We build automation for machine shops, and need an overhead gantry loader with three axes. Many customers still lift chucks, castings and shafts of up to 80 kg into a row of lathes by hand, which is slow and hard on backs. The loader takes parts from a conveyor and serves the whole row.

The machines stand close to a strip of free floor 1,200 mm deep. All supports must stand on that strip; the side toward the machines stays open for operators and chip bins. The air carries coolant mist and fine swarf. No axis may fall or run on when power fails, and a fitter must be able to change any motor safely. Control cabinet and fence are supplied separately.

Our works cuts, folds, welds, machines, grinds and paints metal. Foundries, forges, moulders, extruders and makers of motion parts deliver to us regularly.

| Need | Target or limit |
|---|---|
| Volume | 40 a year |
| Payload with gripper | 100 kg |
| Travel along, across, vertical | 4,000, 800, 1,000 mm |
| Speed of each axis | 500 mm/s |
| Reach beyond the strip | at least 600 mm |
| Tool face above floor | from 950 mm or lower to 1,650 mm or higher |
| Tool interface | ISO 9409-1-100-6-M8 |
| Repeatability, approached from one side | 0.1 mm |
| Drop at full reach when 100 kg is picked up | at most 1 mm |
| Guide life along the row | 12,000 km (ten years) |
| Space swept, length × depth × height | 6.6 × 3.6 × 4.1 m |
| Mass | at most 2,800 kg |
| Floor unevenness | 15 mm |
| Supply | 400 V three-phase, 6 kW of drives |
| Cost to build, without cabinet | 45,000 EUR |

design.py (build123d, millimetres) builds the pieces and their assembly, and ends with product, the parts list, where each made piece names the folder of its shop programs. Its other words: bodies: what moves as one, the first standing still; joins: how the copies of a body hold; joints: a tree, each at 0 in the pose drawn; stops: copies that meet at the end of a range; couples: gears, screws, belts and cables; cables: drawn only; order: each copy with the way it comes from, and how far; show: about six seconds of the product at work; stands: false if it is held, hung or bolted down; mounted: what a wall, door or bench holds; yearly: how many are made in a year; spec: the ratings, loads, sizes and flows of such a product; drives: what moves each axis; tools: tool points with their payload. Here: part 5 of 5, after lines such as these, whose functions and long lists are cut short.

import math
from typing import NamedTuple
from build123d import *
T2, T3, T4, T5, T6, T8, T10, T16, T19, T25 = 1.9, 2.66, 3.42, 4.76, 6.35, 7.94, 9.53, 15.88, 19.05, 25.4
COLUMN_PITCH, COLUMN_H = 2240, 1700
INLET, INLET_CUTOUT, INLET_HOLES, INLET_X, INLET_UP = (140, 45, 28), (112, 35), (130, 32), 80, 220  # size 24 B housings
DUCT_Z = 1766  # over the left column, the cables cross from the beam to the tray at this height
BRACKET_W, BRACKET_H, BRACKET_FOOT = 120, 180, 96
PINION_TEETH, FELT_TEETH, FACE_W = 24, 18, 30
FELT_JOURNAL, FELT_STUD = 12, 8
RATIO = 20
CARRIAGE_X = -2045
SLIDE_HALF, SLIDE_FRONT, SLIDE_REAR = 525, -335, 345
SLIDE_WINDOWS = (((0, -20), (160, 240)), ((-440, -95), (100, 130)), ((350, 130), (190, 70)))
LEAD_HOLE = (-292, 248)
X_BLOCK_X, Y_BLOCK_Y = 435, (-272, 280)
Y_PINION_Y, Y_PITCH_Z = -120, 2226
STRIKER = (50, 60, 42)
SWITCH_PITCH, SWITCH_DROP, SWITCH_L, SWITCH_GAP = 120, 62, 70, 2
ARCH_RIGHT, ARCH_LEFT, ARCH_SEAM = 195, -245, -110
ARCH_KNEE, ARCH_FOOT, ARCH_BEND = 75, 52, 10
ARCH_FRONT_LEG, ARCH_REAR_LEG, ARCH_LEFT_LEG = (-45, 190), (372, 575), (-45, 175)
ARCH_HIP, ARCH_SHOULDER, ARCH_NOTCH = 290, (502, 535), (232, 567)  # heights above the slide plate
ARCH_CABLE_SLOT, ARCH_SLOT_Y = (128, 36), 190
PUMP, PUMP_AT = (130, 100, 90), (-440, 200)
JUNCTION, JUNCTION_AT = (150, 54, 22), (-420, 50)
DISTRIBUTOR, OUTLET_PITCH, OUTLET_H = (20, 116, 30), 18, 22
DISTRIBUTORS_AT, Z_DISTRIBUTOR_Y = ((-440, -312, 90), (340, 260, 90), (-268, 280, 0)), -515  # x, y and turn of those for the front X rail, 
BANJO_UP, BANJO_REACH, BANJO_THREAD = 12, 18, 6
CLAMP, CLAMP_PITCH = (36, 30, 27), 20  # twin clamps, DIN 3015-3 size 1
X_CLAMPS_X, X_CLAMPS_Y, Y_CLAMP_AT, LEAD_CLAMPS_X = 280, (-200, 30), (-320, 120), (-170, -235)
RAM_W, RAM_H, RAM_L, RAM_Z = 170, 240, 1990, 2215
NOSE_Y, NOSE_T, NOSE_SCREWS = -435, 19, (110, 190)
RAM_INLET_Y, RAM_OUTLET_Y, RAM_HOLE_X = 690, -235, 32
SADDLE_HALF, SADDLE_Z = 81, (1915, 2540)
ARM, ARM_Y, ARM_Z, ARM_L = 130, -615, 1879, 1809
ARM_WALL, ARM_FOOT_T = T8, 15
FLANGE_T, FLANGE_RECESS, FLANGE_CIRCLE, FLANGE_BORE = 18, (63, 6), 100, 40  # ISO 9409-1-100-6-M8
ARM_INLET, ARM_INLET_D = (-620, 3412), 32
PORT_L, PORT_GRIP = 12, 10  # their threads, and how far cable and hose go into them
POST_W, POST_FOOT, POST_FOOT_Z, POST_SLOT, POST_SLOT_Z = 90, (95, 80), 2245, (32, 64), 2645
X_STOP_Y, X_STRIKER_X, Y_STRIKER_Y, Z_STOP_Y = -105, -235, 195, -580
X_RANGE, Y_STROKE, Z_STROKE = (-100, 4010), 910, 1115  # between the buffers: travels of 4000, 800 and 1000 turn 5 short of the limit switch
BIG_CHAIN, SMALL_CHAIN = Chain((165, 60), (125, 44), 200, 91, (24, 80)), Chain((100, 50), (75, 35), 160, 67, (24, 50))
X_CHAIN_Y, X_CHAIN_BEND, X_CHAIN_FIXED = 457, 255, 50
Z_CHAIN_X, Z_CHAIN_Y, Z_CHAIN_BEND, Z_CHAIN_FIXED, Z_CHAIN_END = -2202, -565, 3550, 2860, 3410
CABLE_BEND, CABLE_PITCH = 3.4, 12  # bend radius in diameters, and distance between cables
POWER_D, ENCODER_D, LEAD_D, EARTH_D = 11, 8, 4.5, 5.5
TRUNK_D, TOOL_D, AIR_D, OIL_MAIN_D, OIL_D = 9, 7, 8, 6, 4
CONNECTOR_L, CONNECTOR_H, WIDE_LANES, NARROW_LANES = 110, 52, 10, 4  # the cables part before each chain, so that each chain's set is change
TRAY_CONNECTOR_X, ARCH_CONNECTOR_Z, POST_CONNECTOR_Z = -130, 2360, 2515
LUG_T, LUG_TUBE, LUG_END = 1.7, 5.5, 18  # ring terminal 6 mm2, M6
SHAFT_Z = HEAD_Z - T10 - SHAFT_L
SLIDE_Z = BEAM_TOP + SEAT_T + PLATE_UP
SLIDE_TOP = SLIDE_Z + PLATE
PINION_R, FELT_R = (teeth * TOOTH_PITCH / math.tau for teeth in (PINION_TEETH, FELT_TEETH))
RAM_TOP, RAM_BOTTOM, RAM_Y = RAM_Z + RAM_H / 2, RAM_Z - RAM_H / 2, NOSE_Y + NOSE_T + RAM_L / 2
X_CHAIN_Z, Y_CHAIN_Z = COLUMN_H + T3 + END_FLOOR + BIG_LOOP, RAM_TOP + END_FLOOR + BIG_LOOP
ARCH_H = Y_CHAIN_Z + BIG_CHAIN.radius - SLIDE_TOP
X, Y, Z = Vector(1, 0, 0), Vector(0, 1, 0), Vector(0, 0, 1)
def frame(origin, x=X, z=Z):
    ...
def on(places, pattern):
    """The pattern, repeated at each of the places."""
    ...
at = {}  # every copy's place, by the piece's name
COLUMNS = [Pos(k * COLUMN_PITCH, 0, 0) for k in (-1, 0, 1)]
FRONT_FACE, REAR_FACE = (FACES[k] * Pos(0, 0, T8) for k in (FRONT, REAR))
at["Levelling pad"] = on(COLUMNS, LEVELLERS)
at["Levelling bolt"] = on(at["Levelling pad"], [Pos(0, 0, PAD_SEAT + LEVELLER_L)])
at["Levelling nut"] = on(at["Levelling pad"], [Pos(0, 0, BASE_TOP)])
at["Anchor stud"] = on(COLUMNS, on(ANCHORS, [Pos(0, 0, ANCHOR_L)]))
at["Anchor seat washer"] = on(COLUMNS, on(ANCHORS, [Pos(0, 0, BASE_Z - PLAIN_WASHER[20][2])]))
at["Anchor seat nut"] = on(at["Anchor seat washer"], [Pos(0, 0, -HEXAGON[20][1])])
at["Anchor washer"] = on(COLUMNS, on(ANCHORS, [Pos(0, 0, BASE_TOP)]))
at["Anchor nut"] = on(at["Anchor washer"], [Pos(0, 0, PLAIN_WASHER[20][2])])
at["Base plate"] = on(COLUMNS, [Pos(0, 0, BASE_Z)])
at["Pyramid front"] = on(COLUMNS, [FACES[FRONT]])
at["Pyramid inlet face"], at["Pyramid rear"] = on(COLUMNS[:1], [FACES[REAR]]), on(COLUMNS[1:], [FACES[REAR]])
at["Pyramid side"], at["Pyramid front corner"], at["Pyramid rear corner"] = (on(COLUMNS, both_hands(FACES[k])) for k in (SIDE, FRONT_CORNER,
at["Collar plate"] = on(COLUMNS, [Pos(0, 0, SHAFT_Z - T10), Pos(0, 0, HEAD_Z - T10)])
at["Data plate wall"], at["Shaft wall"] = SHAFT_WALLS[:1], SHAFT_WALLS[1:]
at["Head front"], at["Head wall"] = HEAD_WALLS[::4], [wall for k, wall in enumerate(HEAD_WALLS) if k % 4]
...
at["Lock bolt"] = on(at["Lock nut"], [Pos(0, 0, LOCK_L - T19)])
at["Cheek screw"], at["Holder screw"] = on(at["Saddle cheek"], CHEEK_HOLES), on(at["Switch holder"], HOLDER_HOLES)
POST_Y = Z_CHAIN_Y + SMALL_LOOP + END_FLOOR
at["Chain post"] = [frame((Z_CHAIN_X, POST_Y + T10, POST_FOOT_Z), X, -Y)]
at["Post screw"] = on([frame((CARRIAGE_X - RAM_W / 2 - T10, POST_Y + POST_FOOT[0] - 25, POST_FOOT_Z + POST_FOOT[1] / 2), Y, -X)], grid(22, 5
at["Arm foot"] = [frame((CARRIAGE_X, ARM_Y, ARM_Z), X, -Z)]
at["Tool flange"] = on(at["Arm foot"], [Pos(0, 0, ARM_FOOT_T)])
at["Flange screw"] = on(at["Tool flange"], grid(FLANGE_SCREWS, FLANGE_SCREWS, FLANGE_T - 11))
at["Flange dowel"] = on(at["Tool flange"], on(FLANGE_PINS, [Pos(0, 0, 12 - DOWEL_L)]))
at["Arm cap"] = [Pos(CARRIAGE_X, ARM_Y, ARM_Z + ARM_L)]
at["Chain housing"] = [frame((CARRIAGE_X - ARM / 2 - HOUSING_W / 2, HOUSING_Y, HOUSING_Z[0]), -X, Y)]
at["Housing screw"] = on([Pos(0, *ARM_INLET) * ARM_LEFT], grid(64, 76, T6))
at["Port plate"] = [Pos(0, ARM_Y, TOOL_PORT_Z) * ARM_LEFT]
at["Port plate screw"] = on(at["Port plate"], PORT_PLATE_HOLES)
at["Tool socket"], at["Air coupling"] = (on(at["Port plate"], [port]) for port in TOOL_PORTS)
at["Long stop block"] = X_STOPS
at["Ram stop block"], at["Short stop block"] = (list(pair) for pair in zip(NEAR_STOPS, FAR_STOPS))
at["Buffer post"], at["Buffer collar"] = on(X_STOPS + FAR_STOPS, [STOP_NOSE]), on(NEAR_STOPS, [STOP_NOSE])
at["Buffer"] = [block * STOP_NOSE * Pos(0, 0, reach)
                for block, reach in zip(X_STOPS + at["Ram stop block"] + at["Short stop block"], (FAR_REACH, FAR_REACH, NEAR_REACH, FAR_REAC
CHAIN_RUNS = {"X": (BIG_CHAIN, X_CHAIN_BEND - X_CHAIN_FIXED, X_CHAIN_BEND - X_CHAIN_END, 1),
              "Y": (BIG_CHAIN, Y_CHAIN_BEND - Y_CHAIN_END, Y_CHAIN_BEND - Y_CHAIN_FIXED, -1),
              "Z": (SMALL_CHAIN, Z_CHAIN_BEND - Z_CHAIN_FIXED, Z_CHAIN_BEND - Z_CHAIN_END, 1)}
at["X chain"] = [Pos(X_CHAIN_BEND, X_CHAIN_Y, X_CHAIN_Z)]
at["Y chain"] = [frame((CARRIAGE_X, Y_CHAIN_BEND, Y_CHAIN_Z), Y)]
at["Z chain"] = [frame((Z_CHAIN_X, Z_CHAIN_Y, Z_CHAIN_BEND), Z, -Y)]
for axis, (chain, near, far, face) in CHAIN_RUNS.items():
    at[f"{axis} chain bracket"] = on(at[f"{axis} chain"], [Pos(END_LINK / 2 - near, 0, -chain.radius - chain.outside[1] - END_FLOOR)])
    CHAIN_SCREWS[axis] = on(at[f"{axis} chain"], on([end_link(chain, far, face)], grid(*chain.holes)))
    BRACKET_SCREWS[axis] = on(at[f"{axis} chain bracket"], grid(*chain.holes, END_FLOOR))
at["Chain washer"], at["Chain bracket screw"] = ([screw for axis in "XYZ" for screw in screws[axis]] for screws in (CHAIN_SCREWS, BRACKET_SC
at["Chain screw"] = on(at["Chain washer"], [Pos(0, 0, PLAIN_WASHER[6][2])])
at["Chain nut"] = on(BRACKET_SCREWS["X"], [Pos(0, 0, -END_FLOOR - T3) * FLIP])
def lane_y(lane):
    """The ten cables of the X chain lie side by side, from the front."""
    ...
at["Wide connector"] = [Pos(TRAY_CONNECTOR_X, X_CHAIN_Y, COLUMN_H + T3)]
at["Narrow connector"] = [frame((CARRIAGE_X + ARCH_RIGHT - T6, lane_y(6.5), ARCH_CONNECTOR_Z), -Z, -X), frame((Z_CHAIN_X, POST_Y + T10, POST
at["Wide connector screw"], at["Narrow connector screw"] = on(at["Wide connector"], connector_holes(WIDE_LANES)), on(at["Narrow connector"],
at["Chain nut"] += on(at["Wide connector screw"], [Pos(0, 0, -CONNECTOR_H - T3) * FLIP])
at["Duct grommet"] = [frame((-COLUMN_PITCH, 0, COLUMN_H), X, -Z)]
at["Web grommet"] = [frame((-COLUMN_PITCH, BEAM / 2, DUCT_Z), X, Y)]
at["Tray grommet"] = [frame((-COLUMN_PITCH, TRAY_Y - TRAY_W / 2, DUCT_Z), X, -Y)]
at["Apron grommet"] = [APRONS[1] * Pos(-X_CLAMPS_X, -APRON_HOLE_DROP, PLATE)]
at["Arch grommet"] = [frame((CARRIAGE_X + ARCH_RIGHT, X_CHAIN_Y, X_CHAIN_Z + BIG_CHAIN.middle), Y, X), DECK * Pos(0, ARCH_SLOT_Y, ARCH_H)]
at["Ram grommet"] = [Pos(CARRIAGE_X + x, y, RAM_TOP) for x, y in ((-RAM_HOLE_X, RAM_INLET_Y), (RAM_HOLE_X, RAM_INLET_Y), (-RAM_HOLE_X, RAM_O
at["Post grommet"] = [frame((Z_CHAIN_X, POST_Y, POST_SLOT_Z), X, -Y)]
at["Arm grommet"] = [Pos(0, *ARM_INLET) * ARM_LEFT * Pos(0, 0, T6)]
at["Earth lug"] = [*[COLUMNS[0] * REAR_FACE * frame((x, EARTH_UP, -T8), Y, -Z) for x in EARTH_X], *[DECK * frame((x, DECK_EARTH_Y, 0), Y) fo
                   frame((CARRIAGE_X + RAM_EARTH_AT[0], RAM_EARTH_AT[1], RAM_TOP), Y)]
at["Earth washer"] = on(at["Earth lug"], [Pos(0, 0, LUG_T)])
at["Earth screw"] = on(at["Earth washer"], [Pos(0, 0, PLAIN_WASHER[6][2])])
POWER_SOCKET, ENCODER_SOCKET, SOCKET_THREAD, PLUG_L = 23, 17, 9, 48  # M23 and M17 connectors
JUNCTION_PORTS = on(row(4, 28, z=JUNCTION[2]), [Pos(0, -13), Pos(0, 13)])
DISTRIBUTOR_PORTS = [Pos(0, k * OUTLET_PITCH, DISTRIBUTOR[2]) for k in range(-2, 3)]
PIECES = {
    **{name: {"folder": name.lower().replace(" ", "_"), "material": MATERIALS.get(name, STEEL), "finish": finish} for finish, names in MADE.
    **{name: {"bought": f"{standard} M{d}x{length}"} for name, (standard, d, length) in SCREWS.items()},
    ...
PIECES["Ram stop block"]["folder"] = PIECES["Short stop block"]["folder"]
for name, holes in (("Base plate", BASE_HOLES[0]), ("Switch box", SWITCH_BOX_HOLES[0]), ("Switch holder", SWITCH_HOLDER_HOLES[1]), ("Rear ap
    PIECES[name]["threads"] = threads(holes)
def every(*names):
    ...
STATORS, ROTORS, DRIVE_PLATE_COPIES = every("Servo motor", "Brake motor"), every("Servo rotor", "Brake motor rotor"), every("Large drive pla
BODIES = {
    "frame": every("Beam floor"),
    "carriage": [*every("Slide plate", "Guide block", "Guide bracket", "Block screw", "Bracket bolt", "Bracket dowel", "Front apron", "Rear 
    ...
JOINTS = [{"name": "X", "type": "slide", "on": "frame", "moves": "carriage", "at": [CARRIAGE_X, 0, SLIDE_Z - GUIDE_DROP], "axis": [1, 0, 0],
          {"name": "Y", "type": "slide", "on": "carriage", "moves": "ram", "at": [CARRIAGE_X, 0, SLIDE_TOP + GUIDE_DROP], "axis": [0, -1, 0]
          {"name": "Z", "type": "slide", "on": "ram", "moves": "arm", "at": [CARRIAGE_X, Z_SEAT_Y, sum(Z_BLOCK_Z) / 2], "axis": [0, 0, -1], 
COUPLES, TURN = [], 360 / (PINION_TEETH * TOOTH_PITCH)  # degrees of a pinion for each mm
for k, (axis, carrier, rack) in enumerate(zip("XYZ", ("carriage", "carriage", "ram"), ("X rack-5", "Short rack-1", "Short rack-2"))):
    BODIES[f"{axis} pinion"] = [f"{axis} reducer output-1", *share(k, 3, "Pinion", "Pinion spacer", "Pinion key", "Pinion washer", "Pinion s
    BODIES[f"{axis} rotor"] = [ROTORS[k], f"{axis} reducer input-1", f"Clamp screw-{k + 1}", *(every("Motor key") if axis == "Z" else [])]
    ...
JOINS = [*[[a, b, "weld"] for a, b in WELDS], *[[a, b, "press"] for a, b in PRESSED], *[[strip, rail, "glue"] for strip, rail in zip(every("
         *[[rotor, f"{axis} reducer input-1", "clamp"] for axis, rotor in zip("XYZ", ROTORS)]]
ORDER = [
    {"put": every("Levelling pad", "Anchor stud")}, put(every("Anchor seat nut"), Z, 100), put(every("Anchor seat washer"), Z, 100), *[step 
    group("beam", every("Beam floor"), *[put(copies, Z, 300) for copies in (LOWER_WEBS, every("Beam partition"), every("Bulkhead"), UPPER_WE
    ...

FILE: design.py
# ---------------------------------------------------------------- Cables

def cable(d, finish, *legs):
    """Each leg is a body and the corners of the cable's way on it; corners are rounded, and the ends lie straight."""
    corners = [(body, Vector(point)) for body, points in legs for point in points]
    ways = [(b - a).normalized() for (_, a), (_, b) in zip(corners, corners[1:])]
    through = [(*corners[0], ways[0])]
    for (body, corner), before, after in zip(corners[1:], ways, ways[1:]):
        setback = CABLE_BEND * d * math.tan(math.radians(before.get_angle(after)) / 2)
        through += [(body, corner - before * setback, before), (body, corner + after * setback, after)] if setback > 0.5 else [(body, corner, before)]
    through.append((*corners[-1], ways[-1]))
    return {"d": d, "finish": finish, "through": [[body, [round(v, 1) for v in point], [round(v, 3) for v in way]] for body, point, way in through]}


def spot(place, z, x=0):
    return (place * Pos(x, 0, z)).position


def loop(axis, lane):
    """A lane through a chain's bend, from its bracket to its screwed end."""
    middle = CHAIN_RUNS[axis][0].middle / math.cos(math.radians(15))
    return [(at[f"{axis} chain"][0] * Rot(0, 165 - 30 * k, 0) * Pos(0, lane, middle)).position for k in range(6)]


X_LOW, X_HIGH, Y_LOW, Y_HIGH = (z + side * BIG_CHAIN.middle for z in (X_CHAIN_Z, Y_CHAIN_Z) for side in (-1, 1))
Z_REAR, Z_FRONT = (Z_CHAIN_Y + side * SMALL_CHAIN.middle for side in (1, -1))
DROP_X, ON_DECK, ON_SHELF, UNDER_DECK = CARRIAGE_X + ARCH_RIGHT - 47, SLIDE_TOP + CLAMP[2] / 2, SLIDE_Z + 6, SLIDE_Z - 25  # where cables run on the carriage
IN_DUCT = [(a * CABLE_PITCH, b * CABLE_PITCH) for b in (-1, 0, 1) for a in (-1, 0, 1)] + [(0, 20)]  # places in the bundle
(_, LEFT_WINDOW_Y), (_, WINDOW_Y) = (middle for middle, _ in SLIDE_WINDOWS[1:])

PORTS = on(at["Junction box"], JUNCTION_PORTS)
POST_LANE_Y, BESIDE_POST = POST_Y + 50, Z_CHAIN_X - POST_W / 2 - 14


def terminal(inlet, pin, depth=110):
    return [spot(at[inlet][0], -z, 22 * pin) for z in (18, depth)]


def from_lug(k):
    return [spot(at["Earth lug"][k], LUG_TUBE / 2, LUG_END + x) for x in (0, 35)]


def supply(lane, start):
    """From the left foot up its column, across the beam and along the tray to its connector."""
    (a, b), y, end, floor = IN_DUCT[lane], lane_y(lane), TRAY_CONNECTOR_X - CONNECTOR_L / 2, COLUMN_H + T3 + CABLE_PITCH / 2
    x, z = a - COLUMN_PITCH, DUCT_Z - b
    return [("frame", [*start, (x, b, SHAFT_Z - 200), (x, b, z), (x, y, z), (x + 300, y, floor), (end - 200, y, floor), (end - 50, y, X_LOW), (end, y, X_LOW)])]


def through_x_chain(lane):
    """From the tray's connector to the inside of the arch."""
    y = lane_y(lane)
    return [("frame", [(TRAY_CONNECTOR_X + CONNECTOR_L / 2, y, X_LOW), (X_CHAIN_FIXED - 40, y, X_LOW)]), ("carriage", [*loop("X", y - X_CHAIN_Y), (DROP_X, y, X_HIGH)])]


def to_x_motor(lane, plug):
    """Under the slide plate, through the rear apron, up through the plate's window and forward over its edge."""
    x, y, end = CARRIAGE_X + X_CLAMPS_X + (lane - 0.5) * CLAMP_PITCH, lane_y(lane), spot(at[plug][0], PLUG_L)
    return [*through_x_chain(lane),
            ("carriage", [(DROP_X, y, UNDER_DECK), (x, y, UNDER_DECK), (x, WINDOW_Y + 25, UNDER_DECK), (x, WINDOW_Y - 25, ON_DECK), (x, SLIDE_FRONT, ON_DECK), (x, end.Y, end.Z), end])]


def round_the_back(lane, *end):
    """Along the shelf under the ram, and on to the left end of the slide plate from behind."""
    x, y = Vector(end[0]).X, lane_y(lane)
    return [*through_x_chain(lane), ("carriage", [(DROP_X, y, ON_SHELF), (x, y, ON_SHELF), *end])]


def to_y_motor(lane, plug):
    x, end = CARRIAGE_X + Y_CLAMP_AT[0] + (2.5 - lane) * CLAMP_PITCH, spot(at[plug][1], PLUG_L)
    return round_the_back(lane, (x, SLIDE_REAR + 15, ON_DECK), (x, end.Y, ON_DECK), (end.X, end.Y, ON_DECK), end)


def to_arch(lane):
    return [*through_x_chain(lane), ("carriage", [(DROP_X, lane_y(lane), ARCH_CONNECTOR_Z - CONNECTOR_L / 2)])]


def through_y_chain(y, side, k):
    """Up inside the arch's right leg, round the Y chain and down into the ram, by its right (1) or left (-1) hole."""
    lane = side * RAM_HOLE_X + (1.5 - k) * (CABLE_PITCH - 1)
    x, shift, roof = CARRIAGE_X + lane, y - lane_y(9), SLIDE_TOP + ARCH_H - 48
    return [("carriage", [(DROP_X, y, SLIDE_TOP + ARCH_SHOULDER[1] - 70 + shift), (DROP_X, ARCH_SLOT_Y + shift, SLIDE_TOP + ARCH_NOTCH[1] - 50 + shift), (DROP_X - 12, ARCH_SLOT_Y + shift, roof),
                          (x, ARCH_SLOT_Y, roof), (x, ARCH_SLOT_Y, Y_HIGH), *loop("Y", -lane)[::-1]]),
            ("ram", [(x, RAM_INLET_Y, Y_LOW), (x, RAM_INLET_Y, RAM_Z + 40 + side * 15)])]


def to_ram_outlet(k):
    """The k-th cable from the arch's connector."""
    lane, x, y = lane_y(5 + k), CARRIAGE_X - RAM_HOLE_X + (1.5 - k) * (CABLE_PITCH - 2), RAM_OUTLET_Y + 4
    return [("carriage", [(DROP_X, lane, ARCH_CONNECTOR_Z + CONNECTOR_L / 2)]), *through_y_chain(lane, 1, k), ("ram", [(x, y, RAM_Z + 55), (x, y, RAM_TOP + 130 - 15 * k)])]


def to_z_motor(k, plug):
    x, end = BESIDE_POST - k * CABLE_PITCH, spot(at[plug][2], PLUG_L)
    return [*to_ram_outlet(k), ("ram", [(x, RAM_OUTLET_Y, POST_CONNECTOR_Z), (x, end.Y, end.Z), end])]


def post_lane(k):
    return Z_CHAIN_X - (k - 2.5) * CABLE_PITCH


def to_post(k):
    return [*to_ram_outlet(k), ("ram", [(post_lane(k), POST_LANE_Y, POST_CONNECTOR_Z - CONNECTOR_L / 2 - drop) for drop in (35, 0)])]


def to_tool(k, port):
    """From the post's connector through the Z chain into the arm's head, and down inside it."""
    x, end = post_lane(k), spot(at[port][0], PORT_GRIP - PORT_L)
    y = ARM_INLET[0] + Z_CHAIN_X - x
    return [("ram", [(x, POST_LANE_Y, POST_CONNECTOR_Z + CONNECTOR_L / 2), (x, POST_LANE_Y, POST_SLOT_Z - 50), (x, Z_REAR, POST_SLOT_Z + 40)]),
            ("arm", [*loop("Z", x - Z_CHAIN_X), (x, Z_FRONT, ARM_INLET[1]), (x, y, ARM_INLET[1]), (CARRIAGE_X, y, ARM_INLET[1]), (CARRIAGE_X, end.Y, end.Z), end])]


def into_port(k, height):
    return [spot(PORTS[k], height), spot(PORTS[k], 30)]


def x_switch_lead(k):
    """Out of the rear apron, through two clamps under the slide plate and up its lead hole."""
    start, (first, last) = spot(at["Limit switch"][k], -SWITCH_L), (spot(clamp, CLAMP[2] / 2, (0.5 - k) * CLAMP_PITCH) for clamp in at["Lead clamp"])
    x, y = CARRIAGE_X + LEAD_HOLE[0], LEAD_HOLE[1] + 3 - 6 * k
    return [("carriage", [start, (start.X, first.Y, start.Z), first + X * 35, last - X * 25, (x, y, last.Z), (x, y, SLIDE_TOP + 90), *into_port(2 * k, 68)])]


def y_switch_lead(k):
    start = spot(at["Limit switch"][2 + k], -SWITCH_L)
    x, y = start.X - 25 - 8 * k, ARCH_LEFT_LEG[0] - 25 + 8 * k
    return [("carriage", [start, (x, start.Y, start.Z), (x, y, start.Z), (spot(PORTS[4 + 2 * k], 0).X, y, start.Z + 27), *into_port(4 + 2 * k, 68)])]


def under_the_ram(k, start=()):
    """The thin lines from the left end of the slide plate that go on to the ram."""
    start = start or [Vector(CARRIAGE_X + ARCH_LEFT - 52 + 7 * k, SLIDE_REAR - 25, SLIDE_TOP + 80)]
    y = lane_y(10) + 7 * k
    return [("carriage", [*start, (start[-1].X, y, ON_SHELF), (DROP_X, y, ON_SHELF)]), *through_y_chain(y, -1, k)]


def ram_earth():
    """It stays on top of the ram, where the others go in."""
    end, before = from_lug(4)
    return [*under_the_ram(0, from_lug(3))[:-1], ("ram", [(end.X, RAM_INLET_Y + 20, Y_LOW), before, end])]


def beside_the_post(k):
    """The k-th thin line comes out of the ram, and turns down beside the chain post."""
    x, y, over = CARRIAGE_X - RAM_HOLE_X + 7 * (k - 1), RAM_OUTLET_Y - 12, RAM_TOP + 29 + 8 * k
    return [(x, y, RAM_Z + 25), (x, y, over), (BESIDE_POST - 8 * k, y, over)]


def z_switch_lead(k):
    end = spot(at["Limit switch"][4 + k], -SWITCH_L)
    return [("carriage", into_port(5 + 2 * k, 110)[::-1]), *under_the_ram(k + 1), ("ram", [*beside_the_post(k), (BESIDE_POST - 8 * k, end.Y, end.Z), end])]


def oil_port(k, end, out=25):
    """Where a main line meets an end of the k-th distributor, and a point before it."""
    return [(at["Oil distributor"][k] * Pos(0, end * (DISTRIBUTOR[1] / 2 + y), DISTRIBUTOR[2] / 2)).position for y in (0, out)]


def oil_mains():
    """One outlet of the pump feeds the rear X distributor. The other feeds that of Y, whose two ends go on to the front X distributor and to that of Z."""
    side, rear = (at["Oil pump"][0] * place for place in (frame((PUMP[0] / 2 - 17, 0, 60), Y, X), frame((-20, PUMP[1] / 2, 60), X, Y)))
    inlet = at["Oil distributor"][2] * frame((-DISTRIBUTOR[0] / 2, 0, 20), Y, -X)
    (front_end, before_front), (rear_end, before_rear), (z_end, over_z), (y_end, _) = oil_port(0, -1), oil_port(1, 1, 24), oil_port(3, 1, 35), oil_port(2, -1)
    x, y, low = spot(rear, 0).X, SLIDE_REAR + 20, SLIDE_Z - 8
    return [[("carriage", [spot(rear, 0), (x, y, spot(rear, 0).Z), (x, y, ON_SHELF), (DROP_X - 10, y, ON_SHELF), (DROP_X + 15, y, low), (before_rear.X, y, low),
                           (before_rear.X, y, rear_end.Z), before_rear, rear_end])],
            [("carriage", [spot(side, 0), spot(side, 40), spot(inlet, 40), spot(inlet, 0)])],
            [("carriage", [y_end, (y_end.X, before_front.Y, y_end.Z), front_end])],
            [*under_the_ram(3, oil_port(2, 1)), ("ram", [*beside_the_post(2), (BESIDE_POST - 16, over_z.Y, over_z.Z), over_z, z_end])]]


def oil_line(body, distributor, outlet, banjo, *corners):
    """From an outlet to a banjo; the corners are measured from the carriage's middle."""
    mouth = at["Oil distributor"][distributor] * DISTRIBUTOR_PORTS[outlet]
    return body, [spot(mouth, OUTLET_H), spot(mouth, OUTLET_H + 20 + 5 * outlet), *[Vector(corner) + X * CARRIAGE_X for corner in corners],
                  *[spot(banjo, BANJO_UP, BANJO_REACH + out) for out in (20, 0)]]


def oil_lines():
    """To all sixteen blocks and the three felt wheels."""
    blocks, felts, lines = at["Block banjo"], at["Felt wheel banjo"], []
    over = [SLIDE_TOP + DISTRIBUTOR[2] + OUTLET_H + 20 + 5 * k for k in range(5)]
    for side, (y, banjos) in enumerate(((LEFT_WINDOW_Y - 50, blocks[3::-1]), (WINDOW_Y + 15, blocks[7:3:-1]))):  # down through a window, and along under the slide plate
        for k, banjo in enumerate(banjos):
            x, z = DISTRIBUTORS_AT[side][0] + (2 - k) * OUTLET_PITCH, SLIDE_Z - 6 - 5 * (k % 2)
            lines.append(oil_line("carriage", side, k, banjo, (x, y, over[k]), (x, y, z), (banjo.position.X - CARRIAGE_X, banjo.position.Y, z)))
    gap, beside, across = Y_BLOCK_Y[1] - BRACKET_W / 2 - 8, RAM_W / 2 + 37, Y_STRIKER_Y + STRIKER[0] / 2 + 12
    ways = ([(20 - beside, across), (beside, across), (beside, SLIDE_FRONT + 5)], [(20 - beside, across), (beside, across)], [(-beside, SLIDE_FRONT + 5)], [])
    for k, (banjo, way) in enumerate(zip(blocks[8:12], ways)):  # in before the left rear bracket, and along the slide plate under the ram
        z = SLIDE_TOP + 3 + 5 * max(k - 1, 0)
        lines.append(oil_line("carriage", 2, k, banjo, (ARCH_LEFT - 5, gap, over[k]), *[(x, y, z) for x, y in ((ARCH_LEFT - 5, gap), (-beside, gap), *way)]))
    lines += [oil_line("carriage", 1, 4, felts[0], (ARCH_RIGHT + ARCH_FOOT + 10, gap - 7, over[4]), (ARCH_RIGHT - 30, gap - 7, over[4])),
              oil_line("carriage", 2, 4, felts[1], (ARCH_LEFT - 5, gap + 30, Y_PITCH_Z + 60), (STAND_X - 20, gap + 30, Y_PITCH_Z + 90))]
    for k, banjo in zip((0, 1, 3, 4), (blocks[12], blocks[14], blocks[13], blocks[15])):  # round the back of the saddle
        x, y, z = -SADDLE_HALF - T19 - over[k] + SLIDE_TOP, NOSE_Y + 12, spot(banjo, BANJO_UP).Z
        lines.append(oil_line("ram", 3, k, banjo, (x, Z_DISTRIBUTOR_Y, z), (x, y, z), (banjo.position.X - CARRIAGE_X, y, z)))
    return [*lines, oil_line("ram", 3, 2, felts[2], (-SADDLE_HALF - T19 - over[2] + SLIDE_TOP, NOSE_Y + 16, felts[2].position.Z))]


POWER, SIGNAL, SHEATH, EARTH, OIL = "Power inlet", "Signal inlet", "black rubber", "#9bbf30 plastic", "white plastic"
TRUNK_X = CARRIAGE_X + JUNCTION_AT[0] + JUNCTION[0] / 2 - 12
FEEDS = ((POWER_D, POWER, -1.5), (ENCODER_D, SIGNAL, -2), (POWER_D, POWER, -0.5), (ENCODER_D, SIGNAL, -1), (TRUNK_D, SIGNAL, 2),
         (POWER_D, POWER, 0.5), (ENCODER_D, SIGNAL, 0), (TOOL_D, SIGNAL, 1), (AIR_D, POWER, 1.5))  # by lane: diameter, inlet and pin
MOTOR_LEADS = ((POWER_D, "Power plug"), (ENCODER_D, "Encoder plug"))
CABLES = [*[cable(d, SHEATH, *supply(lane, terminal(inlet, pin))) for lane, (d, inlet, pin) in enumerate(FEEDS)],
          *[cable(d, SHEATH, *way) for k, (d, plug) in enumerate(MOTOR_LEADS) for way in (to_x_motor(k, plug), to_y_motor(2 + k, plug), to_z_motor(k, plug))],
          cable(TRUNK_D, SHEATH, *round_the_back(4, (TRUNK_X, SLIDE_REAR + 15, ON_DECK), (TRUNK_X, JUNCTION_AT[1] + JUNCTION[1] / 2, ON_DECK))),
          *[cable(FEEDS[lane][0], SHEATH, *to_arch(lane)) for lane in range(5, 9)],
          *[cable(d, SHEATH, *way) for k, d, port in ((2, TOOL_D, "Tool socket"), (3, AIR_D, "Air coupling")) for way in (to_post(k), to_tool(k, port))],
          *[cable(LEAD_D, SHEATH, *lead(k)) for lead in (x_switch_lead, y_switch_lead, z_switch_lead) for k in (0, 1)],
          cable(LEAD_D, SHEATH, ("carriage", [(spot(PORTS[3], 0).X, PUMP_AT[1] - PUMP[1] / 2, SLIDE_TOP + 80), *into_port(3, 58)])),
          cable(EARTH_D, EARTH, ("frame", [*terminal(POWER, -2.2, 70), *from_lug(0)[::-1]])),
          *[cable(EARTH_D, EARTH, *way) for way in (supply(9, [*from_lug(1), spot(COLUMNS[0] * REAR_FACE * Pos(0, INLET_UP), -110)]), round_the_back(9, *from_lug(2)[::-1]), ram_earth())],
          *[cable(OIL_MAIN_D, OIL, *way) for way in oil_mains()], *[cable(OIL_D, OIL, way) for way in oil_lines()]]


# The cabinet stands apart. It takes 400 V three-phase, 8 kVA, through a main switch and a 20 A breaker, and feeds the two inlets on the left column:
#   400 V from three servo drives (6 A rated, 12 A peak, each behind a 10 A breaker), on 4 x 1.5 mm2 shielded chain cables with an earth core, to the X, Y and Z motor plugs;
#   earth on 6 mm2 to screws in the left foot, on the slide plate and on the ram; beam and tray are bolted on at bare faces, and the arm carries 24 V only;
#   24 V 1 A from each drive's safe brake output, on a 1 mm2 pair inside its power cable; a brake falls in when this is cut;
#   5 V 0.2 A from each drive to its absolute encoder on a 1 mm2 pair, which leaves 4.84 V after 20 m; serial data and the thermal protector on two pairs of 0.25 mm2;
#   24 V from the cabinet's supply, fused at 4 A, on the trunk to the junction box: six limit switches to six inputs, and the oil pump from one relay output;
#   24 V, fused at 2 A, with three inputs and three outputs to the tool socket, and 6 bar air on an 8 mm hose to the coupling beside it.
# Stop buttons and fence doors open a two-channel safety relay in the cabinet (stop category 1). Its instant contacts make all three drives brake at peak torque into their resistor,
#   within 25 mm from full speed; after 0.2 s its delayed contacts take the torque off and drop the three brakes. The doors stay locked until then.
# If the power or a drive fails, the brakes fall in at once, and stop X in about 55 mm and Y in about 45.
# The arm with its payload weighs 2.3 kN: the Z drive is rated 3.0 kN, and its brake holds 6.8 kN.
THRUST = [round(0.9 * torque * RATIO / PINION_R, 1) * 1000 for torque in (9.5, 9.5, 6.4)]  # N, after a tenth of losses

product = {
    "name": "Three-axis cantilever gantry loader",
    "yearly": 40,
    "pieces": PIECES,
    "bodies": BODIES,
    "joins": JOINS,
    "joints": JOINTS,
    "couples": COUPLES,
    "stops": [{"joint": "X", "at": X_RANGE[0], "between": ["Striker block-1", "Buffer-1"]}, {"joint": "X", "at": X_RANGE[1], "between": ["Striker tab-1", "Buffer-2"]},
              {"joint": "Y", "at": 0, "between": ["Buffer-3", "Striker block-2"]}, {"joint": "Y", "at": Y_STROKE, "between": ["Buffer-4", "Striker block-2"]},
              {"joint": "Z", "at": 0, "between": ["Buffer-5", "Z striker-1"]}, {"joint": "Z", "at": Z_STROKE, "between": ["Buffer-6", "Z striker-1"]}],
    "drives": [{"joint": axis, "by": [STATORS[k], ROTORS[k]], "rated": THRUST[k], "peak": 2 * THRUST[k], "speed": 500, "brake": True} for k, axis in enumerate("XYZ")],
    "tools": [{"on": "Tool flange-1", "at": [CARRIAGE_X, ARM_Y, ARM_Z - ARM_FOOT_T - FLANGE_T], "payload_kg": 100}],
    "cables": CABLES,
    "order": ORDER,
    "show": [{"move": {"Y": 500, "Z": 520}, "seconds": 1.7}, {"move": {"Z": 100}, "seconds": 1.4}, {"move": {"X": 1000, "Y": 200}, "seconds": 3.2}, {"move": {"Z": 520}, "seconds": 1.4}],
    "stands": False,
    "mounted": every("Anchor stud", "Levelling pad"),  # the pads only lie on the floor, pressed down by their bolts
    "spec": {"grams": 2300000,
             "volts": 400, "watts": 6000, "mates": [["Tool flange-1", "PCD 100"]], "loads": [{"on": "Tool flange-1", "newtons": 1000, "way": [0, 0, -1]}],
             "flows": [{"of": "oil", "bar": 2, "in": list(spot(banjo, BANJO_UP, BANJO_REACH - 2)), "out": list((shaft * Pos(0, FELT_JOURNAL / 2 - 1, FACE_W / 2)).position), "bore": 1.5}
                       for banjo, shaft in zip(at["Felt wheel banjo"], at["Felt wheel shaft"])]},
}
